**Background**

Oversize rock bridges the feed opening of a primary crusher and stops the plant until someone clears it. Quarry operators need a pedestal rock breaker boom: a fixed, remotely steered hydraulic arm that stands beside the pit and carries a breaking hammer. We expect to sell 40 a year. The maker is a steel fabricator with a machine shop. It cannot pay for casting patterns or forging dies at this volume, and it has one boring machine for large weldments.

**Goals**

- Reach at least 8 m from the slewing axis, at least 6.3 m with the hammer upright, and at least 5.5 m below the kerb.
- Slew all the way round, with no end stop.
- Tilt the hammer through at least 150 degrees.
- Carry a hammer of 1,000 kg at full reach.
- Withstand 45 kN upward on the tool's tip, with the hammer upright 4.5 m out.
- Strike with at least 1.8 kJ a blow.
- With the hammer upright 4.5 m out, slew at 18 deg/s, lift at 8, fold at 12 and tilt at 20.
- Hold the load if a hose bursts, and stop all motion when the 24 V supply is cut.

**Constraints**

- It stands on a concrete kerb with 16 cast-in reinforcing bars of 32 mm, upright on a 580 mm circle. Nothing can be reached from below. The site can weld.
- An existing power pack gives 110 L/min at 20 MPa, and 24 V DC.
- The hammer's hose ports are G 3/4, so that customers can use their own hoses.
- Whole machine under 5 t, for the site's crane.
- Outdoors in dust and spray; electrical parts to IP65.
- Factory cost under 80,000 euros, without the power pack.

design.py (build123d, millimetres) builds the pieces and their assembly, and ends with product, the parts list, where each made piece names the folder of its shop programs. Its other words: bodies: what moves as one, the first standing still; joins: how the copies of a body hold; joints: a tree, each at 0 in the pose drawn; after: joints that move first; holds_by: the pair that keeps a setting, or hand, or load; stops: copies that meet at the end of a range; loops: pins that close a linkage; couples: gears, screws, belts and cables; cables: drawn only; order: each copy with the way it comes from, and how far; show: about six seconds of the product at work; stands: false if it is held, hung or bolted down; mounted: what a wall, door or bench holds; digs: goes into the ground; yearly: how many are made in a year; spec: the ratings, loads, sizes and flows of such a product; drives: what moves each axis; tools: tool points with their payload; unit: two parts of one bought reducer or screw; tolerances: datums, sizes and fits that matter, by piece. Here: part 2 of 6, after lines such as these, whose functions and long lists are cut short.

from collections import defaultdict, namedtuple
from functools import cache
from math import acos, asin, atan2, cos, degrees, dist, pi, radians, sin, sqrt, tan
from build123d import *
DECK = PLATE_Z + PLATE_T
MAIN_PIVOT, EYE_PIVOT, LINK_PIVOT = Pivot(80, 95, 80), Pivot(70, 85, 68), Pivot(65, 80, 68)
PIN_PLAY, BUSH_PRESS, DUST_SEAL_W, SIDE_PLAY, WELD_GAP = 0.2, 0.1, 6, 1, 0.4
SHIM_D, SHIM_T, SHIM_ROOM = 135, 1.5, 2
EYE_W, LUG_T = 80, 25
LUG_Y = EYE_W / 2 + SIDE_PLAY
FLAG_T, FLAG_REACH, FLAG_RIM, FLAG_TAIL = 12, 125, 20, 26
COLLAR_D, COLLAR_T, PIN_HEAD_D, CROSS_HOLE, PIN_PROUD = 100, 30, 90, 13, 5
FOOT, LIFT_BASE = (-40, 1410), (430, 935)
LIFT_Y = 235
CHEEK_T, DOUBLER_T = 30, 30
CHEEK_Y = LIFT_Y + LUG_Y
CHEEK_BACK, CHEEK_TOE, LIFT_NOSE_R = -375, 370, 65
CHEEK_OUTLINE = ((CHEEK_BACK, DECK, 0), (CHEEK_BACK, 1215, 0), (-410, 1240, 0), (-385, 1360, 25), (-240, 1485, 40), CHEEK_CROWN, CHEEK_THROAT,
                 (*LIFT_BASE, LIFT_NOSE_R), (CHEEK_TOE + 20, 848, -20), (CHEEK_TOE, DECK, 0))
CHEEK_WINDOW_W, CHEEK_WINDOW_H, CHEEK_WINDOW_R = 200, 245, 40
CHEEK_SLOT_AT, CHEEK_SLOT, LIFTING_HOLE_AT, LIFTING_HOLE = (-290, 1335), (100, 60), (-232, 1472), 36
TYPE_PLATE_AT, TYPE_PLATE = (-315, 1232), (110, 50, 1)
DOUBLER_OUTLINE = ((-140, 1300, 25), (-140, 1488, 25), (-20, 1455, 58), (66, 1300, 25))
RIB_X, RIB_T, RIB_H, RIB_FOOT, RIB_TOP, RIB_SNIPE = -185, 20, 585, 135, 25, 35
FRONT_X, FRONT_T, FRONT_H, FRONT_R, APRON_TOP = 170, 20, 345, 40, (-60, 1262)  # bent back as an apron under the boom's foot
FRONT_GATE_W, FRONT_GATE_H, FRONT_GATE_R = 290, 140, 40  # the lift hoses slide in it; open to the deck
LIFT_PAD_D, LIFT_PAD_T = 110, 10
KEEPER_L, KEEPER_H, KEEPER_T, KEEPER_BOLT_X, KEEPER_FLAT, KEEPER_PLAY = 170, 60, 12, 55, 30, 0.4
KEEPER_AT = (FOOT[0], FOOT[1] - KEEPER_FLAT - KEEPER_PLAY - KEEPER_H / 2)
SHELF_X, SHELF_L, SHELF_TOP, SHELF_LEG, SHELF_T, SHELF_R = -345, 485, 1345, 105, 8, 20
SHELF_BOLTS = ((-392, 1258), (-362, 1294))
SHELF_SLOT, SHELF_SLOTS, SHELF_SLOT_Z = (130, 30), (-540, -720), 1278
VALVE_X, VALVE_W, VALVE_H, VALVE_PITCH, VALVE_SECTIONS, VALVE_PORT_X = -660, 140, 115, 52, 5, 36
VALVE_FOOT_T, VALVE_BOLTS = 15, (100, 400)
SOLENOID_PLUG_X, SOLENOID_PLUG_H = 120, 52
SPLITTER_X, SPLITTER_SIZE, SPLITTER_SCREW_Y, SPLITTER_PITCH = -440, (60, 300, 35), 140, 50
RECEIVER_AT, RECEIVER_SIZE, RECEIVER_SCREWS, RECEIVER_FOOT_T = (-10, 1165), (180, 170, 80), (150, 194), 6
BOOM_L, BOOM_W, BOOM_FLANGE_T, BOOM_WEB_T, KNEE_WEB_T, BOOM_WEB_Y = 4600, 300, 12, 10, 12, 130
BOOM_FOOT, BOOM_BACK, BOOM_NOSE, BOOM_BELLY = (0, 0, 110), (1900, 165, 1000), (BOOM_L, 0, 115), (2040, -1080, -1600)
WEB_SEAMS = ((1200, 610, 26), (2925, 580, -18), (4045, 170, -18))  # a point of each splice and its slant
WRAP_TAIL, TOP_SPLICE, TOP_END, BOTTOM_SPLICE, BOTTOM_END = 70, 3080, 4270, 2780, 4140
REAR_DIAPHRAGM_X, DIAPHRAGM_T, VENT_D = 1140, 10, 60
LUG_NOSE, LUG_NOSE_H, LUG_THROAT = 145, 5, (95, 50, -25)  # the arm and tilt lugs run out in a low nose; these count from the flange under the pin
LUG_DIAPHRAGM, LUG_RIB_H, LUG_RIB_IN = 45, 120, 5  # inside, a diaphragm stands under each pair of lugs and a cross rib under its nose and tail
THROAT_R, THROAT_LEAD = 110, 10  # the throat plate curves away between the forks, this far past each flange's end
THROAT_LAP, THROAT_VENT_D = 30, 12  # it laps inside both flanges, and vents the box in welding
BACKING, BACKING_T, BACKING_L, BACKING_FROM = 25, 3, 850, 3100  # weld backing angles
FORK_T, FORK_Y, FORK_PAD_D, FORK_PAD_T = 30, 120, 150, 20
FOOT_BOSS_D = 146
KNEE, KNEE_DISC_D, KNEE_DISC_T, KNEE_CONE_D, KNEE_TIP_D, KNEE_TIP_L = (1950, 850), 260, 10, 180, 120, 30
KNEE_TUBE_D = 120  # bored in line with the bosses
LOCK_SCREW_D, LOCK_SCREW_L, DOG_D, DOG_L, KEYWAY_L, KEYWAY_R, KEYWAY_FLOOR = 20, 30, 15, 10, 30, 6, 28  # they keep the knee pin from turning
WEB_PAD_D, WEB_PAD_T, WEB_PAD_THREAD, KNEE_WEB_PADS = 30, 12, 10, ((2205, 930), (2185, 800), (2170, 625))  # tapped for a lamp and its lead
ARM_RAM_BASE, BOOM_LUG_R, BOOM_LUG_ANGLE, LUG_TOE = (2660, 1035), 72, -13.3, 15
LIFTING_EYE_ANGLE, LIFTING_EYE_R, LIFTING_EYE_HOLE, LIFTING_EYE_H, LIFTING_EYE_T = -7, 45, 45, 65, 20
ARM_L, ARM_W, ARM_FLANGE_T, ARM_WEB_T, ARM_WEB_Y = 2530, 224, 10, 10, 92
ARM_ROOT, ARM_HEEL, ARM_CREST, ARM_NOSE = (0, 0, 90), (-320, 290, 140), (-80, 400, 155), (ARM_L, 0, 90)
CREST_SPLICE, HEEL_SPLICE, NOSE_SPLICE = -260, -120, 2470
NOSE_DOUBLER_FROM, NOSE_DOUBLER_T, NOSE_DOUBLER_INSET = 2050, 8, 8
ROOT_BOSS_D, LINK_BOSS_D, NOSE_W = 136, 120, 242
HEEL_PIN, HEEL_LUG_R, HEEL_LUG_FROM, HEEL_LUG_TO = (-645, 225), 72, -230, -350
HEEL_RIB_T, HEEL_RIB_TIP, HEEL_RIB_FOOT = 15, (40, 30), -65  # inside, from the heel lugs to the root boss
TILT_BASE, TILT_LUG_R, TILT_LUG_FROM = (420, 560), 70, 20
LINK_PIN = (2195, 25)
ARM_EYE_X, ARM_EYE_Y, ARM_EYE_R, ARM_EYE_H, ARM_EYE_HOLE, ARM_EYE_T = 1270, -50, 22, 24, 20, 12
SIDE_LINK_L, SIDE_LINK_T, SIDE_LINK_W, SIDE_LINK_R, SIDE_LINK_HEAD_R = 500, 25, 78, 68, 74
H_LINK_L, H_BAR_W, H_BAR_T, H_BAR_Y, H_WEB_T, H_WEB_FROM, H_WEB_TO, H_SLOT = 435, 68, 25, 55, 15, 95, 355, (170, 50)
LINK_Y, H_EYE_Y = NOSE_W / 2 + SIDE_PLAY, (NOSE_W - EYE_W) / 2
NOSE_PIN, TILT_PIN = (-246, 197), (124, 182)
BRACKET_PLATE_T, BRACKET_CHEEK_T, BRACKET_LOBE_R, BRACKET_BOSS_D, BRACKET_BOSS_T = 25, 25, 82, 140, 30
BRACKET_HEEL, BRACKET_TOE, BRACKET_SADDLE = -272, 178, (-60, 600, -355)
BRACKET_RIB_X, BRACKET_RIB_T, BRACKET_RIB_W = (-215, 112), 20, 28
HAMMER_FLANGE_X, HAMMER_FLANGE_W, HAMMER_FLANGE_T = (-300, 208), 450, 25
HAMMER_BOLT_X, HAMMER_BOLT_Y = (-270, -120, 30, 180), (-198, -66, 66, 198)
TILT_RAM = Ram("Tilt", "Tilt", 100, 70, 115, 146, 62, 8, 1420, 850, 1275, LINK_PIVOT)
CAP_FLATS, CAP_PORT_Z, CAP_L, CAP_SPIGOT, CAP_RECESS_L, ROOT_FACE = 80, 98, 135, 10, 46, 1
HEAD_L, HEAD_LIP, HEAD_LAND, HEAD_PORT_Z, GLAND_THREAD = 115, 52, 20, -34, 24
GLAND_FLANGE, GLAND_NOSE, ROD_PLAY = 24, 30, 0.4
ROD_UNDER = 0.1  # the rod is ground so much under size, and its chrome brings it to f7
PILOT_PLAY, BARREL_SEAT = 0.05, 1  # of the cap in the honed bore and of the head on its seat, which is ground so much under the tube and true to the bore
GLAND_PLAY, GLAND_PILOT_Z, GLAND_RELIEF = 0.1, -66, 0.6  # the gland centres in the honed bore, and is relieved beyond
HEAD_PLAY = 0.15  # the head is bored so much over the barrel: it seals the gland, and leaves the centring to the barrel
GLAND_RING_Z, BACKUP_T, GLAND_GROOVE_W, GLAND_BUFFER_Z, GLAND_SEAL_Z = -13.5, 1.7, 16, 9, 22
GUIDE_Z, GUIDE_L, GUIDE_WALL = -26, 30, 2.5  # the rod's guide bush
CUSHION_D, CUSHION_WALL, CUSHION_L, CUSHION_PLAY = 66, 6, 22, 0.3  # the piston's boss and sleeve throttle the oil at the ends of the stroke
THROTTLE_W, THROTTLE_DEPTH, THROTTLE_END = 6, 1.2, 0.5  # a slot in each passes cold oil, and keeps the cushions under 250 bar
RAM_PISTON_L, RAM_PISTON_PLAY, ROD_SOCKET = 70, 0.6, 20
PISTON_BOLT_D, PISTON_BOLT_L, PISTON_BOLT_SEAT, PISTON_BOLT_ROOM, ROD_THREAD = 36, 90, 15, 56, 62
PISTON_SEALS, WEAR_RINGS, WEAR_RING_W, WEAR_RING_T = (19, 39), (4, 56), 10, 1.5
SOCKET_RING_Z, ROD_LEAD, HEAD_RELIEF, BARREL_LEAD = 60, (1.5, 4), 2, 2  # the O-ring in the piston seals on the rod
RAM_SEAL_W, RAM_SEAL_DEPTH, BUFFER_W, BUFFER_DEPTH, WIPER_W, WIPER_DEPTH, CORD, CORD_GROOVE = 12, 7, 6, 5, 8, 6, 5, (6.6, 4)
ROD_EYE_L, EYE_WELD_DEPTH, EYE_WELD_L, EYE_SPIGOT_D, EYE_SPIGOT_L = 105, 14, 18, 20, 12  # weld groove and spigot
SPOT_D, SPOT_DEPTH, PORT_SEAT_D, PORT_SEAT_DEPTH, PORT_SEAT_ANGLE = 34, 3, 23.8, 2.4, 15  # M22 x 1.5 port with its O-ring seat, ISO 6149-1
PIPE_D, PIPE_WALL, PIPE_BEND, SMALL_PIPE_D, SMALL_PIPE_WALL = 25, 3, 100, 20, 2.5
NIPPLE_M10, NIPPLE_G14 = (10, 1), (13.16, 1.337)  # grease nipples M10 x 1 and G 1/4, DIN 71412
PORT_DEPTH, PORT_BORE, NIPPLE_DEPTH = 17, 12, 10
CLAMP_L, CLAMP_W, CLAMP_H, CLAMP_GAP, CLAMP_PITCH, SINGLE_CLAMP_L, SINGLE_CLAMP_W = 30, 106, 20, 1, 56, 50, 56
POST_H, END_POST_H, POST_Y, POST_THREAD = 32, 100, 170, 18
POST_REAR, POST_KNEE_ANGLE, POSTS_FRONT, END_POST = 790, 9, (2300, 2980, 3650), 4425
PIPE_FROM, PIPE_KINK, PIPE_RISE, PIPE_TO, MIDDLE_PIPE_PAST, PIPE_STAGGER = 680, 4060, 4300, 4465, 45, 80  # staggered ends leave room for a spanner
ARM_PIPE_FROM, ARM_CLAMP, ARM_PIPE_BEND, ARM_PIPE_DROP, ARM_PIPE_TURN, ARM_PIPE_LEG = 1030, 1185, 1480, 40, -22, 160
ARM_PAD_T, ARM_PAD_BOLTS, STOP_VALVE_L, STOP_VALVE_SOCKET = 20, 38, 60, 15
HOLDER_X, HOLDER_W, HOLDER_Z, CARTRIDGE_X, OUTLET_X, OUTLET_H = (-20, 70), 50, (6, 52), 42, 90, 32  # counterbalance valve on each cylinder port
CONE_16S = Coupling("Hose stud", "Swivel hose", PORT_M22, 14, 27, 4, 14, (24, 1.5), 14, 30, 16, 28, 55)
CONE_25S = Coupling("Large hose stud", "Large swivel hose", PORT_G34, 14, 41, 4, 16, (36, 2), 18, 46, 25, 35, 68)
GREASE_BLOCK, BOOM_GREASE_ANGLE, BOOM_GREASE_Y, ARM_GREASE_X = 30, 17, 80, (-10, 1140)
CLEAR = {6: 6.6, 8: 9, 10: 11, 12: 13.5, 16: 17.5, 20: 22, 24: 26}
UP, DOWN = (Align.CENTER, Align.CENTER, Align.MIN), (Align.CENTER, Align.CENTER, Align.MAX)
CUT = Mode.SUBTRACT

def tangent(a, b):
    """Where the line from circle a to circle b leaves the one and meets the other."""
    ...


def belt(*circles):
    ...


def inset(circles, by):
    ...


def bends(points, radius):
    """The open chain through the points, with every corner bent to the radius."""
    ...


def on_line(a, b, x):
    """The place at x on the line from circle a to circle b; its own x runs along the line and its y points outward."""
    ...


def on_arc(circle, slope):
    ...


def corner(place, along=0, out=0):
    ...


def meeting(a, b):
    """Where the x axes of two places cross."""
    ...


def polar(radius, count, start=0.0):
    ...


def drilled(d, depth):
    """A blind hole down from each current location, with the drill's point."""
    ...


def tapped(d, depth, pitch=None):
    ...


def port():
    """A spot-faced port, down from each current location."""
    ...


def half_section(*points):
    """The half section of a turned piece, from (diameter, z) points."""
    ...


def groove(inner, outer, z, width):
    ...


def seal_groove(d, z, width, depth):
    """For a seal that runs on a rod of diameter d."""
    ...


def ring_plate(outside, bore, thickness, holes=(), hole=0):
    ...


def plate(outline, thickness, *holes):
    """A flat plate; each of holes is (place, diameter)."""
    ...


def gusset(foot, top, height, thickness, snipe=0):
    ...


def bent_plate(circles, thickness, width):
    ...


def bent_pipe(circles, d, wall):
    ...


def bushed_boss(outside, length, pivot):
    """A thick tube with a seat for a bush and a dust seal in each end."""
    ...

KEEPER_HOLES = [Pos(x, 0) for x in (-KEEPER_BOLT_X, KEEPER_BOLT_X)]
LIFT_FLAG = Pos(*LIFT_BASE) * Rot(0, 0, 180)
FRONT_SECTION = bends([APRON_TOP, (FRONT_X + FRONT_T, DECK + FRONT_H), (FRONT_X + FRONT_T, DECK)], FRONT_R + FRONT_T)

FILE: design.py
def cheek(holes, thread):
    with BuildPart() as part:
        with BuildSketch():
            add(belt(*CHEEK_OUTLINE))
            with Locations((0, DECK)):
                RectangleRounded(CHEEK_WINDOW_W, 2 * CHEEK_WINDOW_H, CHEEK_WINDOW_R, mode=CUT)
            with Locations(CHEEK_SLOT_AT):
                RectangleRounded(*CHEEK_SLOT, 18, mode=CUT)
            with Locations(LIFTING_HOLE_AT):
                Circle(LIFTING_HOLE / 2, mode=CUT)
        extrude(amount=CHEEK_T)
        for places, d in (([FOOT], MAIN_PIVOT.pin), ([LIFT_BASE], EYE_PIVOT.pin), ([LIFT_FLAG * Pos(FLAG_REACH, 0)], 16), (SHELF_BOLTS, 12), (holes, thread)):
            with Locations(*places):
                Hole(d / 2)
    return part.part


def make_turret_cheek_right():
    return cheek([Pos(*KEEPER_AT) * at for at in KEEPER_HOLES], 16)


def make_turret_cheek_left():
    return cheek([Pos(*RECEIVER_AT) * at for at in GridLocations(*RECEIVER_SCREWS, 2, 2).local_locations], 6)


def make_cheek_doubler():
    return plate(belt(*DOUBLER_OUTLINE), DOUBLER_T, (FOOT, MAIN_PIVOT.pin))


def make_cheek_rib():
    return gusset(RIB_FOOT, RIB_TOP, RIB_H, RIB_T, RIB_SNIPE)


def make_turret_front():
    with BuildPart() as part:
        add(bent_plate(FRONT_SECTION, FRONT_T, 2 * CHEEK_Y))
        with BuildSketch(Plane.ZY.offset(-FRONT_X)):
            with Locations((0, DECK)):
                RectangleRounded(FRONT_GATE_W, 2 * FRONT_GATE_H, FRONT_GATE_R)
        extrude(amount=2 * FRONT_T, both=True, mode=CUT)
    return part.part


def make_lift_lug():
    back = FRONT_X + FRONT_T
    outline = belt((back, DECK, 0), (back, DECK + FRONT_H - 105, 0), (*LIFT_BASE, LIFT_NOSE_R), (LIFT_BASE[0] + 10, DECK, 0))
    return plate(outline, LUG_T, (LIFT_BASE, EYE_PIVOT.pin))


def make_lift_lug_pad():
    return ring_plate(LIFT_PAD_D, EYE_PIVOT.pin, LIFT_PAD_T)


def make_keeper_plate():
    with BuildPart() as part:
        with BuildSketch():
            RectangleRounded(KEEPER_L, KEEPER_H, 6)
            with Locations(*KEEPER_HOLES):
                Circle(CLEAR[16] / 2, mode=CUT)
        extrude(amount=KEEPER_T)
    return part.part


def make_type_plate():
    with BuildPart() as part:
        with BuildSketch():
            RectangleRounded(*TYPE_PLATE[:2], 4)
        extrude(amount=TYPE_PLATE[2])
    return part.part


SHELF_SECTION = bends([(-CHEEK_Y, -SHELF_LEG), (-CHEEK_Y, 0), (CHEEK_Y, 0), (CHEEK_Y, -SHELF_LEG)], SHELF_R + SHELF_T)
SHELF_MIDDLE = SHELF_X - SHELF_L / 2
VALVE_HOLES = GridLocations(*VALVE_BOLTS, 2, 2).local_locations
SPLITTER_HOLES = [Pos(0, y) for y in (-SPLITTER_SCREW_Y, SPLITTER_SCREW_Y)]
SPLITTER_SOCKETS = [Pos(x, y, SPLITTER_SIZE[2]) for y in [(k - 2) * SPLITTER_PITCH for k in range(VALVE_SECTIONS)] for x in (-15, 15)]


def make_valve_shelf():
    """A channel; its z runs along the turret's x."""
    with BuildPart() as part:
        add(bent_plate(SHELF_SECTION, SHELF_T, SHELF_L))
        with BuildSketch(Plane.ZY):
            with Locations(*[(x - SHELF_MIDDLE, SHELF_SLOT_Z - SHELF_TOP) for x in SHELF_SLOTS]):
                SlotOverall(*SHELF_SLOT)
            with Locations(*[(x - SHELF_MIDDLE, z - SHELF_TOP) for x, z in SHELF_BOLTS]):
                Circle(CLEAR[12] / 2)
        extrude(amount=2 * CHEEK_Y, both=True, mode=CUT)
        with BuildSketch(Plane.ZX):
            with Locations(*[Pos(VALVE_X - SHELF_MIDDLE, 0) * at for at in VALVE_HOLES]):
                Circle(CLEAR[12] / 2)
            with Locations(*[Pos(SPLITTER_X - SHELF_MIDDLE, 0) * at for at in SPLITTER_HOLES]):
                Circle(6 / 2)
        extrude(amount=2 * SHELF_T, both=True, mode=CUT)
    return part.part


VALVE_SLICES = [(k - VALVE_SECTIONS / 2) * VALVE_PITCH for k in range(VALVE_SECTIONS + 1)]  # inlet, slew, arm, tilt, hammer, lift
VALVE_PORTS = [Pos(x, y, VALVE_H) for y in VALVE_SLICES for x in (-VALVE_PORT_X, VALVE_PORT_X)]
VALVE_CONES = [CONE_25S if k // 2 in (0, 4) else CONE_16S for k in range(len(VALVE_PORTS))]  # the inlet and the hammer take the whole flow


def make_valve_bank():
    with BuildPart() as part:
        Box(VALVE_W, VALVE_BOLTS[1] + 40, VALVE_FOOT_T, align=UP)
        Box(VALVE_W - 10, (VALVE_SECTIONS + 1) * VALVE_PITCH + 30, VALVE_H - 10, align=UP)
        with Locations(*[(0, y) for y in VALVE_SLICES]):
            Box(VALVE_W, VALVE_PITCH - 3, VALVE_H, align=UP)
        with Locations(*[(0, y, VALVE_H / 2) for y in VALVE_SLICES[1:]]):
            Cylinder(22, VALVE_W + 170, rotation=(0, 90, 0))  # proportional solenoids
            with GridLocations(2 * SOLENOID_PLUG_X, 0, 2, 1):
                Box(30, 30, SOLENOID_PLUG_H, align=UP)  # their plugs, EN 175301-803
        with Locations(*VALVE_HOLES):
            Hole(CLEAR[12] / 2)
        for at, kind in zip(VALVE_PORTS, VALVE_CONES):
            with Locations(at):
                Cylinder(kind.port[0] / 2, 18, align=DOWN, mode=CUT)
    return part.part


def make_splitter_box():
    wide, long, high = SPLITTER_SIZE
    with BuildPart() as part:
        with BuildSketch():
            RectangleRounded(wide, long, 8)
            with Locations(*SPLITTER_HOLES):
                Circle(CLEAR[6] / 2, mode=CUT)
        extrude(amount=RECEIVER_FOOT_T)
        with BuildSketch():
            RectangleRounded(wide, long - 40, 8)
        extrude(amount=high)
        with Locations(*SPLITTER_SOCKETS):
            Cylinder(7.5, 25, align=UP)  # plugs, M12 A-coded
        with Locations(Pos(wide / 2, 0, high / 2) * Rot(0, 90, 0)):
            Cylinder(12, 30, align=UP)  # plug, M23
    return part.part


def make_radio_receiver():
    wide, high, deep = RECEIVER_SIZE
    with BuildPart() as part:
        with BuildSketch():
            RectangleRounded(wide, RECEIVER_SCREWS[1] + 20, 10)
            with GridLocations(*RECEIVER_SCREWS, 2, 2):
                Circle(CLEAR[6] / 2, mode=CUT)
        extrude(amount=RECEIVER_FOOT_T)
        with BuildSketch():
            RectangleRounded(wide, high, 18)
        extrude(amount=deep)
        fillet(part.edges().group_by(Axis.Z)[-1], 10)
        with Locations((0, 0, deep)):
            Box(wide / 2, high / 2, 4, mode=CUT)
        with Locations(*[(x, -high / 2, deep / 2) for x in (-35, 35)]):
            Cylinder(14, 70, rotation=(90, 0, 0))  # supply and valve plugs
    return part.part


# ============================================================================================ boom
BOOM_OUTLINE = (BOOM_FOOT, BOOM_BACK, BOOM_NOSE, BOOM_BELLY)
rear_top = lambda x: on_line(BOOM_FOOT, BOOM_BACK, x)
front_top = lambda x: on_line(BOOM_BACK, BOOM_NOSE, x)
front_bottom = lambda x: on_line(BOOM_NOSE, BOOM_BELLY, x)
rear_bottom = lambda x: on_line(BOOM_BELLY, BOOM_FOOT, x)
BOOM_WRAP = (corner(rear_bottom(WRAP_TAIL + 30)), BOOM_FOOT, corner(rear_top(WRAP_TAIL - 70)))
BOOM_TOP_REAR = (BOOM_WRAP[-1], BOOM_BACK, corner(front_top(TOP_SPLICE)))
BOOM_TOP_FRONT = (BOOM_TOP_REAR[-1], corner(front_top(TOP_END)))
BOOM_BOTTOM_FRONT = (corner(front_bottom(BOTTOM_END)), corner(front_bottom(BOTTOM_SPLICE)))
BOOM_BOTTOM_REAR = (BOOM_BOTTOM_FRONT[-1], BOOM_BELLY, BOOM_WRAP[0])
THROAT_TOP, THROAT_BOTTOM = [end * Pos(0, -BOOM_FLANGE_T) for end in (front_top(TOP_END), front_bottom(BOTTOM_END))]
THROAT_SECTION = (corner(THROAT_TOP, -THROAT_LAP), (*corner(THROAT_TOP, THROAT_LEAD, -THROAT_R)[:2], THROAT_R),
                  (*corner(THROAT_BOTTOM, -THROAT_LEAD, -THROAT_R)[:2], THROAT_R), corner(THROAT_BOTTOM, THROAT_LAP))
ARM_RAM_FLAG = Pos(*ARM_RAM_BASE) * Rot(0, 0, 172)
NOSE_FLAG = Pos(BOOM_L, 0) * Rot(0, 0, 175)
KNEE_BOSS_Y = BOOM_WEB_Y + KNEE_WEB_T
KNEE_BOSS_L = LIFT_Y - LUG_Y - KNEE_BOSS_Y
LOCK_SCREW = Pos(KNEE_TIP_D / 2, 0, KNEE_BOSS_L - KNEE_TIP_L / 2) * Rot(0, 90, 0)
KEYWAY_Z, KEYWAY_W = KNEE_BOSS_Y + LOCK_SCREW.position.Z, DOG_D + 0.2


def astride(place, flange):
    """The place of a plate that stands square on the inside of a flange."""
    return place * Pos(DIAPHRAGM_T / 2, -flange) * Rot(0, 0, 180) * Rot(0, 90, 0)


def bulkhead(square, other, flange):
    """Place and height of a plate that stands square on one flange and reaches the other."""
    feet = [square * Pos(way * DIAPHRAGM_T / 2, -flange) * Rot(0, 0, 90) for way in (-1, 1)]
    return astride(square, flange), int(10 * min((meeting(foot, other * Pos(0, -flange)) - foot.position).length for foot in feet)) / 10


def beneath(pin, flange):
    """The place on a flange that lies square under a pin."""
    return flange * Pos((flange.inverse() * Pos(*pin)).position.X, 0)


BOOM_LUG_TAIL, BOOM_LUG_FOOT = on_arc(BOOM_BACK, BOOM_LUG_ANGLE), beneath(ARM_RAM_BASE, front_top(0))
BOOM_LUG_RIBS = [astride(at, BOOM_FLANGE_T) for at in (on_arc(BOOM_BACK, BOOM_LUG_ANGLE - degrees(LUG_RIB_IN / BOOM_BACK[2])), BOOM_LUG_FOOT * Pos(LUG_NOSE - LUG_RIB_IN, 0))]
REAR_DIAPHRAGM = bulkhead(rear_top(REAR_DIAPHRAGM_X), rear_bottom(0), BOOM_FLANGE_T)
FRONT_DIAPHRAGM = bulkhead(BOOM_LUG_FOOT * Pos(LUG_DIAPHRAGM, 0), front_bottom(0), BOOM_FLANGE_T)


def diaphragm(width, height, vent):
    with BuildPart() as part:
        with BuildSketch():
            Rectangle(width, height, align=(Align.CENTER, Align.MIN))
            with Locations((0, height / 2)):
                Circle(vent / 2, mode=CUT)
        extrude(amount=DIAPHRAGM_T)
    return part.part


def lug_rib(width):
    with BuildPart() as part:
        Box(width, LUG_RIB_H, DIAPHRAGM_T, align=(Align.CENTER, Align.MIN, Align.MIN))
    return part.part


def boom_web(number):
    """The web's outline from one splice to the next: rear, knee, front, fork."""
    with BuildSketch() as web:
        add(belt(*inset(BOOM_OUTLINE, BOOM_FLANGE_T)))
        for k, (x, y, slant) in enumerate(WEB_SEAMS):
            if k in (number - 1, number):
                with Locations(Pos(x, y) * Rot(0, 0, slant)):
                    Rectangle(2 * BOOM_L, 2 * BOOM_L, align=(Align.MAX if k < number else Align.MIN, Align.CENTER), mode=CUT)
    return web.sketch


def make_boom_rear_web():
    return plate(boom_web(0), BOOM_WEB_T, ((0, 0), FOOT_BOSS_D + WELD_GAP))


def make_boom_knee_web():
    return plate(boom_web(1), KNEE_WEB_T, (KNEE, KNEE_TUBE_D + WELD_GAP))


def make_boom_front_web():
    return plate(boom_web(2), BOOM_WEB_T)


def make_boom_fork():
    return plate(boom_web(3), FORK_T, ((BOOM_L, 0), MAIN_PIVOT.pin))


def make_fork_pad():
    return ring_plate(FORK_PAD_D, MAIN_PIVOT.pin, FORK_PAD_T)


def make_fork_flag_pad():
    outline = belt((0, 0, FORK_PAD_D / 2), (FLAG_REACH, 0, FLAG_TAIL + 10))
    return plate(outline, FORK_PAD_T, ((0, 0), MAIN_PIVOT.pin), ((FLAG_REACH, 0), 16))


def make_boom_top_rear():
    return bent_plate(BOOM_TOP_REAR, BOOM_FLANGE_T, BOOM_W)


def make_boom_top_front():
    return bent_plate(BOOM_TOP_FRONT, BOOM_FLANGE_T, BOOM_W)


def make_boom_bottom_rear():
    return bent_plate(BOOM_BOTTOM_REAR, BOOM_FLANGE_T, BOOM_W)


def make_boom_bottom_front():
    return bent_plate(BOOM_BOTTOM_FRONT, BOOM_FLANGE_T, BOOM_W)


def make_boom_foot_wrapper():
    return bent_plate(BOOM_WRAP, BOOM_FLANGE_T, BOOM_W)


def make_boom_rear_diaphragm():
    return diaphragm(2 * BOOM_WEB_Y, REAR_DIAPHRAGM[1], VENT_D)


def make_boom_front_diaphragm():
    return diaphragm(2 * BOOM_WEB_Y, FRONT_DIAPHRAGM[1], VENT_D)


def make_boom_lug_rib():
    return lug_rib(2 * BOOM_WEB_Y)


def make_boom_throat_plate():
    start, end = tangent(*THROAT_SECTION[1:3])
    with BuildPart() as part:
        add(bent_plate(THROAT_SECTION, DIAPHRAGM_T, 2 * FORK_Y))
        with Locations(Plane((start + end) / 2, z_dir=(start - end).cross(Vector(0, 0, 1)))):
            Hole(THROAT_VENT_D / 2, DIAPHRAGM_T)
    return part.part


def make_backing_angle():
    with BuildPart() as part:
        with BuildSketch():
            Rectangle(BACKING, BACKING_T, align=Align.MIN)
            Rectangle(BACKING_T, BACKING, align=Align.MIN)
        extrude(amount=BACKING_L / 2, both=True)
    return part.part


def make_boom_foot_boss():
    return bushed_boss(FOOT_BOSS_D, 2 * FOOT_BOSS_HALF, MAIN_PIVOT)


def make_knee_tube():
    return ring_plate(KNEE_TUBE_D, EYE_PIVOT.pin, 2 * KNEE_BOSS_Y)


def make_knee_boss():
    with BuildPart() as part:
        revolve(half_section((EYE_PIVOT.pin, 0), (KNEE_DISC_D, 0), (KNEE_DISC_D, KNEE_DISC_T - 2), (KNEE_DISC_D - 4, KNEE_DISC_T), (KNEE_CONE_D, KNEE_DISC_T),
                             (KNEE_TIP_D, KNEE_BOSS_L - KNEE_TIP_L), (KNEE_TIP_D, KNEE_BOSS_L - 1), (KNEE_TIP_D - 2, KNEE_BOSS_L), (EYE_PIVOT.pin + 2, KNEE_BOSS_L),
                             (EYE_PIVOT.pin, KNEE_BOSS_L - 1)), Axis.Z)
        with Locations(LOCK_SCREW):
            Hole(LOCK_SCREW_D / 2, KNEE_TIP_D / 2)
    return part.part


def make_web_pad():
    return ring_plate(WEB_PAD_D, WEB_PAD_THREAD, WEB_PAD_T)


def lug(outline, parent, flag):
    """A cylinder lug, cut to sit on its link, with the pin's bore and the tapped hole for its flag."""
    with BuildPart() as part:
        with BuildSketch():
            add(outline)
            add(belt(*parent), mode=CUT)
            with Locations(flag):
                Circle(EYE_PIVOT.pin / 2, mode=CUT)
                with Locations((FLAG_REACH, 0)):
                    Circle(16 / 2, mode=CUT)
        extrude(amount=LUG_T)
    return part.part


def lug_nose(foot):
    """The outline of a lug from its eye down to the flange."""
    along, out, radius = LUG_THROAT
    return (*corner(foot, along, out)[:2], radius), corner(foot, LUG_NOSE, LUG_NOSE_H), corner(foot, LUG_NOSE, -30)


def make_boom_lug():
    outline = belt(corner(BOOM_LUG_TAIL, 0, -50), corner(BOOM_LUG_TAIL, 0, LUG_TOE), (*ARM_RAM_BASE, BOOM_LUG_R), *lug_nose(BOOM_LUG_FOOT))
    return lug(outline, BOOM_OUTLINE, ARM_RAM_FLAG)


def make_lifting_eye():
    with BuildPart() as part:
        with BuildSketch():
            add(belt((-LIFTING_EYE_R - 15, -10, 0), (0, LIFTING_EYE_H, LIFTING_EYE_R), (LIFTING_EYE_R + 15, -10, 0)))
            with Locations((0, -BOOM_BACK[2])):
                Circle(BOOM_BACK[2], mode=CUT)
            with Locations((0, LIFTING_EYE_H)):
                Circle(LIFTING_EYE_HOLE / 2, mode=CUT)
        extrude(amount=LIFTING_EYE_T)
    return part.part


def make_grease_block():
    with BuildPart() as part:
        Box(GREASE_BLOCK, GREASE_BLOCK, GREASE_BLOCK, align=UP)
        with Locations(Pos(0, 0, GREASE_BLOCK / 2) * Rot(0, 90, 0)):
            Hole(NIPPLE_M10[0] / 2)
    return part.part


def post(height):
    with BuildPart() as part:
        Box(CLAMP_L, CLAMP_W, height, align=UP)
        with Locations((0, 0, height)):
            tapped(8, POST_THREAD)
    return part.part


def make_pipe_post():
    return post(POST_H)


def make_end_post():
    return post(END_POST_H)


PIPE_H = POST_H + CLAMP_H + CLAMP_GAP / 2
PIPE_STEP = END_POST_H - POST_H - BOOM_FLANGE_T
KNEE_STATION = on_arc(BOOM_BACK, POST_KNEE_ANGLE)
raised = lambda place, more=0: place * Pos(0, PIPE_H + more)
pipe_start = lambda longer: [raised(rear_top(PIPE_FROM - longer)).position, meeting(raised(rear_top(0)), raised(KNEE_STATION))]
BOOM_PIPE, LONG_BOOM_PIPE = [bends([*pipe_start(longer), meeting(raised(KNEE_STATION), raised(front_top(0))), raised(front_top(PIPE_KINK)).position,
                                    raised(front_top(PIPE_RISE), PIPE_STEP).position, raised(front_top(PIPE_TO + longer), PIPE_STEP).position], PIPE_BEND)
                             for longer in (0, PIPE_STAGGER)]
MIDDLE_PIPE, LONG_MIDDLE_PIPE = [bends([*pipe_start(longer), (raised(KNEE_STATION) * Pos(MIDDLE_PIPE_PAST + longer, 0)).position], PIPE_BEND)
                                 for longer in (0, PIPE_STAGGER)]


def make_boom_pipe(path):
    return bent_pipe(path, PIPE_D, PIPE_WALL)


# ============================================================================================ arm
ARM_OUTLINE = (ARM_ROOT, ARM_HEEL, ARM_CREST, ARM_NOSE)
arm_rear = lambda x: on_line(ARM_ROOT, ARM_HEEL, x)
arm_shoulder = lambda x: on_line(ARM_HEEL, ARM_CREST, x)
arm_top = lambda x: on_line(ARM_CREST, ARM_NOSE, x)
arm_bottom = lambda x: on_line(ARM_NOSE, ARM_ROOT, x)
ARM_TOP = (corner(arm_shoulder(CREST_SPLICE)), ARM_CREST, corner(arm_top(NOSE_SPLICE)))
ARM_WRAP = (ARM_TOP[-1], ARM_NOSE, corner(arm_bottom(NOSE_SPLICE)))
ARM_BOTTOM = (ARM_WRAP[-1], ARM_ROOT, corner(arm_rear(HEEL_SPLICE)))
ARM_HEEL_PLATE = (ARM_BOTTOM[-1], ARM_HEEL, ARM_TOP[0])
TILT_LUG_TAIL, TILT_LUG_FOOT = arm_top(TILT_LUG_FROM), beneath(TILT_BASE, arm_top(0))
TILT_LUG_RIBS = [astride(at, ARM_FLANGE_T) for at in (TILT_LUG_TAIL * Pos(LUG_RIB_IN, 0), TILT_LUG_FOOT * Pos(LUG_NOSE - LUG_RIB_IN, 0))]
ARM_BULKHEAD = bulkhead(TILT_LUG_FOOT * Pos(LUG_DIAPHRAGM, 0), arm_bottom(0), ARM_FLANGE_T)
HEEL_FLAG, TILT_FLAG = Pos(*HEEL_PIN) * Rot(0, 0, 5), Pos(*TILT_BASE) * Rot(0, 0, 187)
ARM_SIDE = ARM_WEB_Y + ARM_WEB_T
LINK_HOLES = [(at, LINK_BOSS_D + WELD_GAP) for at in (LINK_PIN, (ARM_L, 0))]
ARM_PIPE_CORNER = arm_top(ARM_PIPE_BEND) * Pos(0, -ARM_PIPE_DROP) * Rot(0, 0, ARM_PIPE_TURN)

ARM_PIPE = bends([corner(arm_top(ARM_PIPE_FROM), 0, -ARM_PIPE_DROP), corner(ARM_PIPE_CORNER), corner(ARM_PIPE_CORNER, ARM_PIPE_LEG)], PIPE_BEND)
PAD_HOLES = [Pos(0, y) for y in (-ARM_PAD_BOLTS / 2, ARM_PAD_BOLTS / 2)]


def make_arm_web():
    return plate(belt(*inset(ARM_OUTLINE, ARM_FLANGE_T)), ARM_WEB_T, ((0, 0), ROOT_BOSS_D + WELD_GAP), *LINK_HOLES)


def make_arm_nose_doubler():
    inside = ARM_FLANGE_T + NOSE_DOUBLER_INSET
    outline = belt(corner(arm_top(NOSE_DOUBLER_FROM), 0, -inside), *inset([ARM_NOSE], inside), corner(arm_bottom(NOSE_DOUBLER_FROM), 0, -inside))
    return plate(outline, NOSE_DOUBLER_T, *LINK_HOLES)


def make_arm_top():
    return bent_plate(ARM_TOP, ARM_FLANGE_T, ARM_W)


def make_arm_bottom():
    return bent_plate(ARM_BOTTOM, ARM_FLANGE_T, ARM_W)


def make_arm_heel_plate():
    return bent_plate(ARM_HEEL_PLATE, ARM_FLANGE_T, ARM_W)


def make_arm_nose_wrapper():
    return bent_plate(ARM_WRAP, ARM_FLANGE_T, ARM_W)


def make_arm_diaphragm():
    return diaphragm(2 * ARM_WEB_Y, ARM_BULKHEAD[1], VENT_D)


def make_tilt_lug_rib():
    return lug_rib(2 * ARM_WEB_Y)


def make_arm_root_boss():
    return bushed_boss(ROOT_BOSS_D, 2 * ROOT_BOSS_HALF, MAIN_PIVOT)


def make_link_boss():
    return bushed_boss(LINK_BOSS_D, NOSE_W, LINK_PIVOT)


def make_heel_lug():
    low, high = arm_rear(HEEL_LUG_FROM), arm_shoulder(HEEL_LUG_TO)
    outline = belt(corner(low, 0, -30), corner(low, 0, LUG_TOE), (*HEEL_PIN, HEEL_LUG_R), corner(high, -90, LUG_TOE), corner(high, 0, LUG_TOE), corner(high, 0, -30))
    return lug(outline, ARM_OUTLINE, HEEL_FLAG)


def make_heel_rib():
    inside = -ARM_FLANGE_T
    with BuildPart() as part:
        with BuildSketch():
            add(belt((*HEEL_RIB_TIP, 0), corner(arm_rear(HEEL_RIB_FOOT), 0, inside), *inset([ARM_HEEL], ARM_FLANGE_T), corner(arm_shoulder(CREST_SPLICE), 0, inside)))
            Circle(ROOT_BOSS_D / 2, mode=CUT)
        extrude(amount=HEEL_RIB_T)
    return part.part


def make_arm_eye():
    return plate(belt((-ARM_EYE_R - 10, 0, 0), (0, ARM_EYE_H, ARM_EYE_R), (ARM_EYE_R + 10, 0, 0)), ARM_EYE_T, ((0, ARM_EYE_H), ARM_EYE_HOLE))


def make_tilt_lug():
    outline = belt(corner(TILT_LUG_TAIL, 0, -30), corner(TILT_LUG_TAIL, 0, LUG_TOE), corner(TILT_LUG_TAIL, 170, 3 * LUG_TOE), (*TILT_BASE, TILT_LUG_R),
                   *lug_nose(TILT_LUG_FOOT))
    return lug(outline, ARM_OUTLINE, TILT_FLAG)


def make_arm_pad():
    return plate(Face.make_rect(SINGLE_CLAMP_L, SINGLE_CLAMP_W), ARM_PAD_T, *[(at, 8) for at in PAD_HOLES])


def make_arm_pipe():
    return bent_pipe(ARM_PIPE, PIPE_D, PIPE_WALL)


# ============================================================================================ linkage and bracket
def make_side_link():
    waist, blend, corners = SIDE_LINK_W / 2, 35, 25
    rise = waist + blend
    root = sqrt((SIDE_LINK_R + blend) ** 2 - rise ** 2) + 1
    head = [(SIDE_LINK_L + at.position.X, at.position.Y, corners) for at in polar((SIDE_LINK_HEAD_R - corners) * 2 / sqrt(3), 6)]
    neck = SIDE_LINK_L - SIDE_LINK_HEAD_R - 14
    outline = belt((0, 0, SIDE_LINK_R), (root, rise, -blend), (neck, rise, -blend), *head[2::-1], *head[:3:-1], (neck, -rise, -blend), (root, -rise, -blend))
    return plate(outline, SIDE_LINK_T, ((0, 0), LINK_PIVOT.pin), ((SIDE_LINK_L, 0), LINK_PIVOT.pin))


def make_h_link_bar():
    with BuildPart() as part:
        with BuildSketch():
            Rectangle(H_LINK_L, H_BAR_W, align=(Align.MIN, Align.CENTER))
            with Locations((0, 0), (H_LINK_L, 0)):
                Circle(LINK_BOSS_D / 2, mode=CUT)
        extrude(amount=H_BAR_T)
    return part.part


def make_h_link_web():
    with BuildPart() as part:
        with BuildSketch():
            Rectangle(H_WEB_TO - H_WEB_FROM, 2 * H_BAR_Y)
            SlotOverall(*H_SLOT, mode=CUT)
        extrude(amount=H_WEB_T)
    return part.part


H_EYE_GREASE = Pos(0, LINK_BOSS_D / 2) * Rot(-90, 0, 0)


def make_h_link_eye():
    with BuildPart() as part:
        Cylinder(LINK_BOSS_D / 2, EYE_W)
        with Locations(Pos(0, 0, EYE_W / 2), Rot(180, 0, 0) * Pos(0, 0, EYE_W / 2)):
            CounterSinkHole(LINK_PIVOT.seat / 2, LINK_PIVOT.seat / 2 + 1, EYE_W, 90)
        with Locations(H_EYE_GREASE):
            Hole(NIPPLE_M10[0] / 2, LINK_BOSS_D / 2)
    return part.part


HAMMER_HOLES = [Pos(x, y) for x in HAMMER_BOLT_X for y in HAMMER_BOLT_Y if x in HAMMER_BOLT_X[::3] or y in HAMMER_BOLT_Y[::3]]


def flange_outline():
    with BuildSketch() as outline:
        with Locations((sum(HAMMER_FLANGE_X) / 2, 0)):
            RectangleRounded(HAMMER_FLANGE_X[1] - HAMMER_FLANGE_X[0], HAMMER_FLANGE_W, 15)
        with Locations(*HAMMER_HOLES):
            Circle(CLEAR[20] / 2, mode=CUT)
    return outline.sketch


def make_bracket_plate():
    return plate(flange_outline(), BRACKET_PLATE_T)


def make_bracket_cheek():
    outline = belt((BRACKET_HEEL, BRACKET_PLATE_T, 0), (*NOSE_PIN, BRACKET_LOBE_R), BRACKET_SADDLE, (*TILT_PIN, BRACKET_LOBE_R), (BRACKET_TOE, BRACKET_PLATE_T, 0))
    return plate(outline, BRACKET_CHEEK_T, (NOSE_PIN, LINK_PIVOT.pin), (TILT_PIN, LINK_PIVOT.pin))


def collar(outside, bore, thickness, cross_hole):
    with BuildPart() as part:
        Cylinder(outside / 2, thickness, align=UP)
        Hole(bore / 2)
        chamfer(part.edges().filter_by(GeomType.CIRCLE).group_by(Axis.Z)[-1].sort_by(SortBy.RADIUS)[-1], 3)
        chamfer(part.edges().filter_by(GeomType.CIRCLE).filter_by(lambda edge: abs(edge.radius - bore / 2) < 0.01), 1)
        if cross_hole:
            with Locations(Pos(0, 0, thickness / 2) * Rot(0, 90, 0)):
                Hole(CROSS_HOLE / 2)
    return part.part


def make_bracket_boss():
    return collar(BRACKET_BOSS_D, LINK_PIVOT.pin, BRACKET_BOSS_T, False)


def make_bracket_lock_boss():
    return collar(BRACKET_BOSS_D, LINK_PIVOT.pin, BRACKET_BOSS_T, True)


def bracket_rib(pin, x):
    """It stands on the plate and reaches up to the boss."""
    side = max(abs(x - pin[0]) - BRACKET_RIB_T / 2, 0)
    height = int(pin[1] - sqrt((BRACKET_BOSS_D / 2) ** 2 - side ** 2) - BRACKET_PLATE_T)
    return gusset(BRACKET_RIB_W + 12, BRACKET_RIB_W, height, BRACKET_RIB_T)


def make_bracket_rear_rib():
    return bracket_rib(NOSE_PIN, BRACKET_RIB_X[0])


def make_bracket_front_rib():
    return bracket_rib(TILT_PIN, BRACKET_RIB_X[1])


# ============================================================================================ pins and bushes
FOOT_PIN_HALF = CHEEK_Y + CHEEK_T + KEEPER_T + 14
KNEE_PIN_HALF = LIFT_Y + LUG_Y + COLLAR_T + PIN_PROUD
LINK_PIN_HALF = LINK_Y + SIDE_LINK_T + COLLAR_T + PIN_PROUD
NOSE_PIN_L = 2 * (FORK_Y + FORK_T + FORK_PAD_T + PIN_PROUD) + FLAG_T + PIN_PROUD
EYE_PIN_L = 2 * (LUG_Y + PIN_PROUD) + CHEEK_T + LUG_T + FLAG_T + PIN_PROUD
GREASE_WAY = 6


def grease_ways(low, high, outlets):
    """The mouth and depth of the way to each outlet: the lower of two is fed from the foot."""
    mouths = (Pos(0, 0, high), Pos(0, 0, low) * Rot(180, 0, 0))
    return [(mouth, abs(mouth.position.Z - z) + GREASE_WAY) for mouth, z in zip(mouths, outlets)]


def pin(d, low, high, grease=(), cross=()):
    """A ground pin; grease runs from a nipple in its end to cross holes at the heights listed."""
    with BuildPart() as part:
        with Locations((0, 0, low)):
            Cylinder((d - PIN_PLAY) / 2, high - low, align=UP)
        chamfer(part.edges().filter_by(GeomType.CIRCLE), 3)
        for mouth, depth in grease_ways(low, high, grease):
            with Locations(mouth):
                Cylinder(NIPPLE_G14[0] / 2, NIPPLE_DEPTH, align=DOWN, mode=CUT)
                drilled(round(NIPPLE_G14[0] - NIPPLE_G14[1], 1), depth)
        for heights, hole in ((grease, GREASE_WAY), (cross, CROSS_HOLE)):
            for z in heights:
                with Locations(Pos(0, 0, z) * Rot(0, 90, 0)):
                    Hole(hole / 2)
    return part.part


FOOT_BOSS_HALF, ROOT_BOSS_HALF = CHEEK_Y - DOUBLER_T - SHIM_ROOM, FORK_Y - SHIM_ROOM
LINK_CROSS = [-LINK_Y - SIDE_LINK_T - COLLAR_T / 2]
PIN_HOLES = {  # heights of the bolt holes, and of the grease outlets: in a bush's groove, or in the room between two bushes
    "foot": {"grease": [way * (FOOT_BOSS_HALF - DUST_SEAL_W - MAIN_PIVOT.bush / 2) for way in (1, -1)]},
    "knee": {"cross": [way * (LIFT_Y + LUG_Y + COLLAR_T / 2) for way in (-1, 1)]},
    "nose": {"grease": [ROOT_BOSS_HALF - DUST_SEAL_W - MAIN_PIVOT.bush - 4 - FORK_Y - FORK_T - FORK_PAD_T]},
    "eye": {"grease": [-(LUG_T + CHEEK_T) / 2 - LUG_Y]},
    "link": {"grease": [NOSE_W / 2 - DUST_SEAL_W - LINK_PIVOT.bush - 7], "cross": LINK_CROSS},
    "junction": {"cross": LINK_CROSS}}
KEEPER_SLOT_Z, KEEPER_SLOT_W = CHEEK_Y + CHEEK_T - KEEPER_PLAY, KEEPER_T + 2 * KEEPER_PLAY


def make_foot_pin():
    with BuildPart() as part:
        add(pin(MAIN_PIVOT.pin, -FOOT_PIN_HALF, FOOT_PIN_HALF, **PIN_HOLES["foot"]))
        with Locations((0, -KEEPER_FLAT, KEEPER_SLOT_Z)):
            Box(MAIN_PIVOT.pin, MAIN_PIVOT.pin, KEEPER_SLOT_W, align=(Align.CENTER, Align.MAX, Align.MIN), mode=CUT)
    return part.part


def make_knee_pin():
    """Its keyways lie on the side where bending does not strain it."""
    with BuildPart() as part:
        add(pin(EYE_PIVOT.pin, -KNEE_PIN_HALF, KNEE_PIN_HALF, **PIN_HOLES["knee"]))
        with BuildSketch(Plane.YZ.offset(KEYWAY_FLOOR)):
            with Locations((0, -KEYWAY_Z), (0, KEYWAY_Z)):
                RectangleRounded(KEYWAY_W, KEYWAY_L, KEYWAY_R)
        extrude(amount=DOG_L, mode=CUT)
    return part.part


def make_nose_pin():
    return pin(MAIN_PIVOT.pin, FLAG_T + PIN_PROUD - NOSE_PIN_L, FLAG_T + PIN_PROUD, **PIN_HOLES["nose"])


def make_eye_pin():
    return pin(EYE_PIVOT.pin, FLAG_T + PIN_PROUD - EYE_PIN_L, FLAG_T + PIN_PROUD, **PIN_HOLES["eye"])


def make_link_pin():
    return pin(LINK_PIVOT.pin, -LINK_PIN_HALF, LINK_PIN_HALF, **PIN_HOLES["link"])


def make_junction_pin():
    return pin(LINK_PIVOT.pin, -LINK_PIN_HALF, LINK_PIN_HALF, **PIN_HOLES["junction"])


def flag(d):
    return plate(belt((0, 0, d / 2 + FLAG_RIM), (FLAG_REACH, 0, FLAG_TAIL)), FLAG_T, ((0, 0), d + WELD_GAP / 2), ((FLAG_REACH, 0), CLEAR[16]))


def make_eye_flag():
    return flag(EYE_PIVOT.pin)


def make_nose_flag():
    return flag(MAIN_PIVOT.pin)


def make_knee_collar():
    return collar(COLLAR_D, EYE_PIVOT.pin + WELD_GAP, COLLAR_T, True)


def make_link_collar():
    return collar(COLLAR_D, LINK_PIVOT.pin + WELD_GAP, COLLAR_T, True)


def make_pin_head():
    return collar(PIN_HEAD_D, LINK_PIVOT.pin + WELD_GAP / 2, COLLAR_T, False)


def bush(bore, outside, length, grease=True, all_round=False):
    """all_round: a groove on its outside leads the grease to its hole, whichever way it is pressed in."""
    with BuildPart() as part:
        Cylinder((outside + BUSH_PRESS) / 2, length)
        Hole(bore / 2)
        chamfer(part.edges().filter_by(GeomType.CIRCLE), 1)
        if grease:
            groove(bore - 2, bore + 3, -GREASE_WAY / 2 - 1, GREASE_WAY + 2)
            with Locations(Pos(0, outside / 2, 0) * Rot(90, 0, 0)):
                Hole(GREASE_WAY / 2, outside - bore)
        if all_round:
            groove(outside - 3, outside + 2, -GREASE_WAY / 2 - 1, GREASE_WAY + 2)
    return part.part


def make_main_bush():
    return bush(*MAIN_PIVOT)


def make_eye_bush():
    return bush(*EYE_PIVOT, all_round=True)


def make_link_bush():
    return bush(*LINK_PIVOT, all_round=True)


def make_shim():
    return ring_plate(SHIM_D, MAIN_PIVOT.pin + 1, SHIM_T)


@cache
def make_seal(bore, outside, width):
    """A U-ring; its lips flare into the two faces that they press on."""
    lip, flare = (outside - bore) / 3, (outside - bore) / 14
    with BuildPart() as part:
        revolve(half_section((bore, 0), (outside, 0), (outside, width / 3), (outside + flare, width / 2), (outside + flare, width), (outside - lip, width),
                             (outside - 1.5 * lip, width / 2), (bore + lip, width), (bore - flare, width), (bore - flare, width / 2), (bore, width / 3)), Axis.Z)
    return part.part


# bore, outside and width of the seals
rod_seal = lambda ram: (ram.rod, ram.rod + 2 * RAM_SEAL_DEPTH, RAM_SEAL_W)
piston_seal = lambda ram: (ram.bore - 2 * RAM_SEAL_DEPTH, ram.bore, RAM_SEAL_W)
buffer_ring = lambda d: (d, d + 2 * BUFFER_DEPTH, BUFFER_W)
wiper = lambda d: (d, d + 2 * WIPER_DEPTH, WIPER_W)


@cache
def make_o_ring(bore, cord=CORD):
    with BuildPart() as part:
        Torus((bore + cord) / 2, cord / 2)
    return part.part


# ============================================================================================ cylinders; z runs from the base pin, x along it
head_z = lambda ram: ram.length - GLAND_NOSE - GLAND_FLANGE
gland_stop = lambda ram: CAP_L + RAM_PISTON_L + ram.stroke - head_z(ram)
rod_ground = lambda ram: ram.rod - ROD_UNDER
rod_length = lambda ram: ram.closed - ROD_EYE_L - (CAP_L + RAM_PISTON_L - ROD_SOCKET)
gland_holes = lambda ram: polar((ram.bore + ram.head) / 4 + 1, ram.screws, 180 / ram.screws)
rod_neck = lambda ram: min(ram.rod + 4, EYE_W - 1)
cushion_sleeve = lambda ram: ram.rod + 2 * CUSHION_WALL
cap_port = lambda ram: Pos(ram.eye - SPOT_DEPTH, 0, CAP_PORT_Z) * Rot(0, 90, 0)
head_port = lambda ram: Pos(ram.head / 2 - SPOT_DEPTH, 0, HEAD_PORT_Z) * Rot(0, 90, 0)
head_pipe_r = lambda ram: ram.head / 2 - SPOT_DEPTH + OUTLET_H
cap_pipe_r = lambda ram: ram.eye - SPOT_DEPTH + OUTLET_H
barrel_length = lambda ram: head_z(ram) - HEAD_LIP - CAP_L + CAP_SPIGOT
barrel_seat = lambda ram: (ram.tube - BARREL_SEAT, barrel_length(ram) - (HEAD_L - HEAD_LIP) - 1, barrel_length(ram))  # diameter, from, to
socket_ring = lambda ram: ram.rod + 2 * (CORD_GROOVE[1] - CORD)
eye_grease = lambda ram: Pos(0, ram.eye, 0) * Rot(-90, 0, 0)
TILT_CAP_GREASE = Rot(60, 0, 0) * Rot(0, 0, 180) * eye_grease(TILT_RAM)
head_pipe_l = lambda ram, end: head_z(ram) + HEAD_PORT_Z - OUTLET_X - end
cap_pipe_l = lambda end: end - CAP_PORT_Z - OUTLET_X


def eye_features(ram, pivot, flats_to):
    """Two flats and the bush's seat through a ball end at the origin."""
    with Locations(*[(way * (EYE_W + ram.eye) / 2, 0, flats_to) for way in (-1, 1)]):
        Box(ram.eye, 3 * ram.eye, 3 * ram.eye, align=DOWN, mode=CUT)
    with Locations(*[Rot(0, turn, 0) * Pos(0, 0, EYE_W / 2) for turn in (90, -90)]):
        CounterSinkHole(pivot.seat / 2, pivot.seat / 2 + 1, EYE_W, 90)


def cap_blank(ram):
    """Its shoulder is bevelled at 45 degrees: the weld fills this groove through the barrel's whole wall, with the spigot as its backing."""
    shoulder, root, spigot, recess = CAP_L - CAP_SPIGOT, ram.bore + 2 * ROOT_FACE, ram.bore - PILOT_PLAY, CUSHION_D + CUSHION_PLAY
    with BuildPart() as part:
        Sphere(ram.eye, arc_size2=0, align=None)
        revolve(half_section((0, 0), (2 * ram.eye, 0), (2 * ram.eye, shoulder - ram.eye + root / 2), (root, shoulder), (spigot, shoulder), (spigot, CAP_L - 1),
                             (spigot - 2, CAP_L), (recess + 2, CAP_L), (recess, CAP_L - 1), (recess, CAP_L - CAP_RECESS_L), (0, CAP_L - CAP_RECESS_L)), Axis.Z)
    return part.part


def make_cap(ram):
    with BuildPart() as part:
        add(cap_blank(ram))
        eye_features(ram, EYE_PIVOT, CAP_FLATS)
        with Locations(cap_port(ram)):
            port()
            drilled(PORT_BORE, ram.eye - 15)
        if ram is TILT_RAM:
            with Locations(TILT_CAP_GREASE):
                Hole(NIPPLE_M10[0] / 2, ram.eye / 2)
    return part.part


def make_barrel(ram):
    seat, start, length = barrel_seat(ram)
    with BuildPart() as part:
        Cylinder(ram.tube / 2, start, align=UP)
        Cylinder(seat / 2, length, align=UP)
        with Locations((0, 0, length)):
            CounterSinkHole(ram.bore / 2, ram.bore / 2 + BARREL_LEAD, counter_sink_angle=90)
    return part.part


def make_head(ram):
    socket, land = barrel_seat(ram)[0] + PILOT_PLAY, ram.bore + HEAD_PLAY
    relief = ram.bore + HEAD_RELIEF  # the piston's seals pass the port without touching it
    with BuildPart() as part:
        revolve(half_section((ram.bore + 4, 0), (ram.head - 2, 0), (ram.head, -1), (ram.head, 8 - HEAD_L), (ram.head - 12, -HEAD_L), (socket + 2, -HEAD_L),
                             (socket, 1 - HEAD_L), (socket, -HEAD_LIP), (relief, -HEAD_LIP), (relief, -HEAD_LAND - 4), (land, -HEAD_LAND),
                             (land, -4)), Axis.Z)
        with Locations(*gland_holes(ram)):
            tapped(12, GLAND_THREAD)
        with Locations(head_port(ram)):
            port()
            drilled(PORT_BORE, (ram.head - ram.bore) / 2 + 2)
    return part.part


def make_gland(ram):
    """The rod side's oil passes its cushion bore, two cross holes and a groove that lies under the head's port."""
    stop, top, nose, spigot = gland_stop(ram), GLAND_FLANGE + GLAND_NOSE, ram.rod + 30, ram.bore - GLAND_PLAY
    bore, seat, cushion = ram.rod + ROD_PLAY, ram.rod + 2 * GUIDE_WALL, cushion_sleeve(ram) + CUSHION_PLAY
    with BuildPart() as part:
        revolve(half_section((cushion + 2, stop), (spigot - 2, stop), (spigot, stop + 1), (spigot, 0),
                             (ram.head, 0), (ram.head, GLAND_FLANGE - 1), (ram.head - 2, GLAND_FLANGE), (nose, GLAND_FLANGE), (nose, top - 2), (nose - 4, top),
                             (ram.rod + 2 * WIPER_DEPTH, top), (ram.rod + 2 * WIPER_DEPTH, top - WIPER_W), (bore, top - WIPER_W), (bore, GUIDE_Z + GUIDE_L),
                             (seat, GUIDE_Z + GUIDE_L), (seat, GUIDE_Z + 1), (seat + 2, GUIDE_Z), (cushion, GUIDE_Z), (cushion, stop + 1)), Axis.Z)
        if stop < GLAND_PILOT_Z:
            revolve(half_section((ram.bore - GLAND_RELIEF, stop), (ram.bore, stop), (ram.bore, GLAND_PILOT_Z), (ram.bore - GLAND_RELIEF, GLAND_PILOT_Z - 1)), Axis.Z, mode=CUT)
        groove(ram.bore - 2 * CORD_GROOVE[1], ram.bore, GLAND_RING_Z - CORD_GROOVE[0] / 2, CORD_GROOVE[0] + BACKUP_T)
        groove(ram.bore - 2 * CORD_GROOVE[1], ram.bore, HEAD_PORT_Z - GLAND_GROOVE_W / 2, GLAND_GROOVE_W)
        seal_groove(ram.rod, GLAND_BUFFER_Z, BUFFER_W, BUFFER_DEPTH)
        seal_groove(ram.rod, GLAND_SEAL_Z, RAM_SEAL_W, RAM_SEAL_DEPTH)
        with Locations(Pos(0, 0, HEAD_PORT_Z) * Rot(0, 90, 0)):
            Hole(PORT_BORE / 2)
        with Locations(*gland_holes(ram)):
            Hole(CLEAR[12] / 2)
    return part.part


def make_guide_bush(ram):
    return ring_plate(ram.rod + 2 * GUIDE_WALL + 0.04, ram.rod + 0.08, GUIDE_L)


def make_backup_ring(ram):
    with BuildPart() as part:
        add(ring_plate(ram.bore + HEAD_PLAY, ram.bore - 2 * CORD_GROOVE[1], BACKUP_T))
        Box(ram.bore, 0.5, BACKUP_T, align=(Align.MIN, Align.CENTER, Align.MIN), mode=CUT)
    return part.part


def throttles(ram):
    """The slots along a piston's boss and sleeve: the radius that each lies on, and the centres of its blind and its open end."""
    blind, clear = THROTTLE_END + THROTTLE_W / 2, CUSHION_L + THROTTLE_W
    return (CUSHION_D / 2, -blind, -clear), (cushion_sleeve(ram) / 2, RAM_PISTON_L + blind, RAM_PISTON_L + clear)


def make_piston(ram):
    outside, socket, sleeve, hole = ram.bore - RAM_PISTON_PLAY, ram.rod, cushion_sleeve(ram), PISTON_BOLT_D + 1
    top, floor = RAM_PISTON_L + CUSHION_L, RAM_PISTON_L - ROD_SOCKET
    with BuildPart() as part:
        revolve(half_section((PISTON_BOLT_ROOM, -CUSHION_L), (CUSHION_D - 2, -CUSHION_L), (CUSHION_D, 6 - CUSHION_L), (CUSHION_D, 0), (outside - 2, 0), (outside, 1),
                             (outside, RAM_PISTON_L - 1), (outside - 2, RAM_PISTON_L), (sleeve, RAM_PISTON_L), (sleeve, top - 6), (sleeve - 2, top), (socket + 2, top),
                             (socket, top - 1), (socket, floor), (hole, floor), (hole, PISTON_BOLT_SEAT), (PISTON_BOLT_ROOM, PISTON_BOLT_SEAT)), Axis.Z)
        seal_groove(ram.rod, SOCKET_RING_Z - CORD_GROOVE[0] / 2, *CORD_GROOVE)
        for z in PISTON_SEALS:
            groove(ram.bore - 2 * RAM_SEAL_DEPTH, ram.bore, z, RAM_SEAL_W)
        for z in WEAR_RINGS:
            groove(ram.bore - 2 * WEAR_RING_T, ram.bore, z, WEAR_RING_W)
        for radius, blind, clear in throttles(ram):
            with BuildSketch(Plane.YZ.offset(radius - THROTTLE_DEPTH)):
                with Locations((0, (blind + clear) / 2)):
                    SlotCenterToCenter(abs(clear - blind), THROTTLE_W, rotation=90)
            extrude(amount=2 * THROTTLE_DEPTH, mode=CUT)
    return part.part
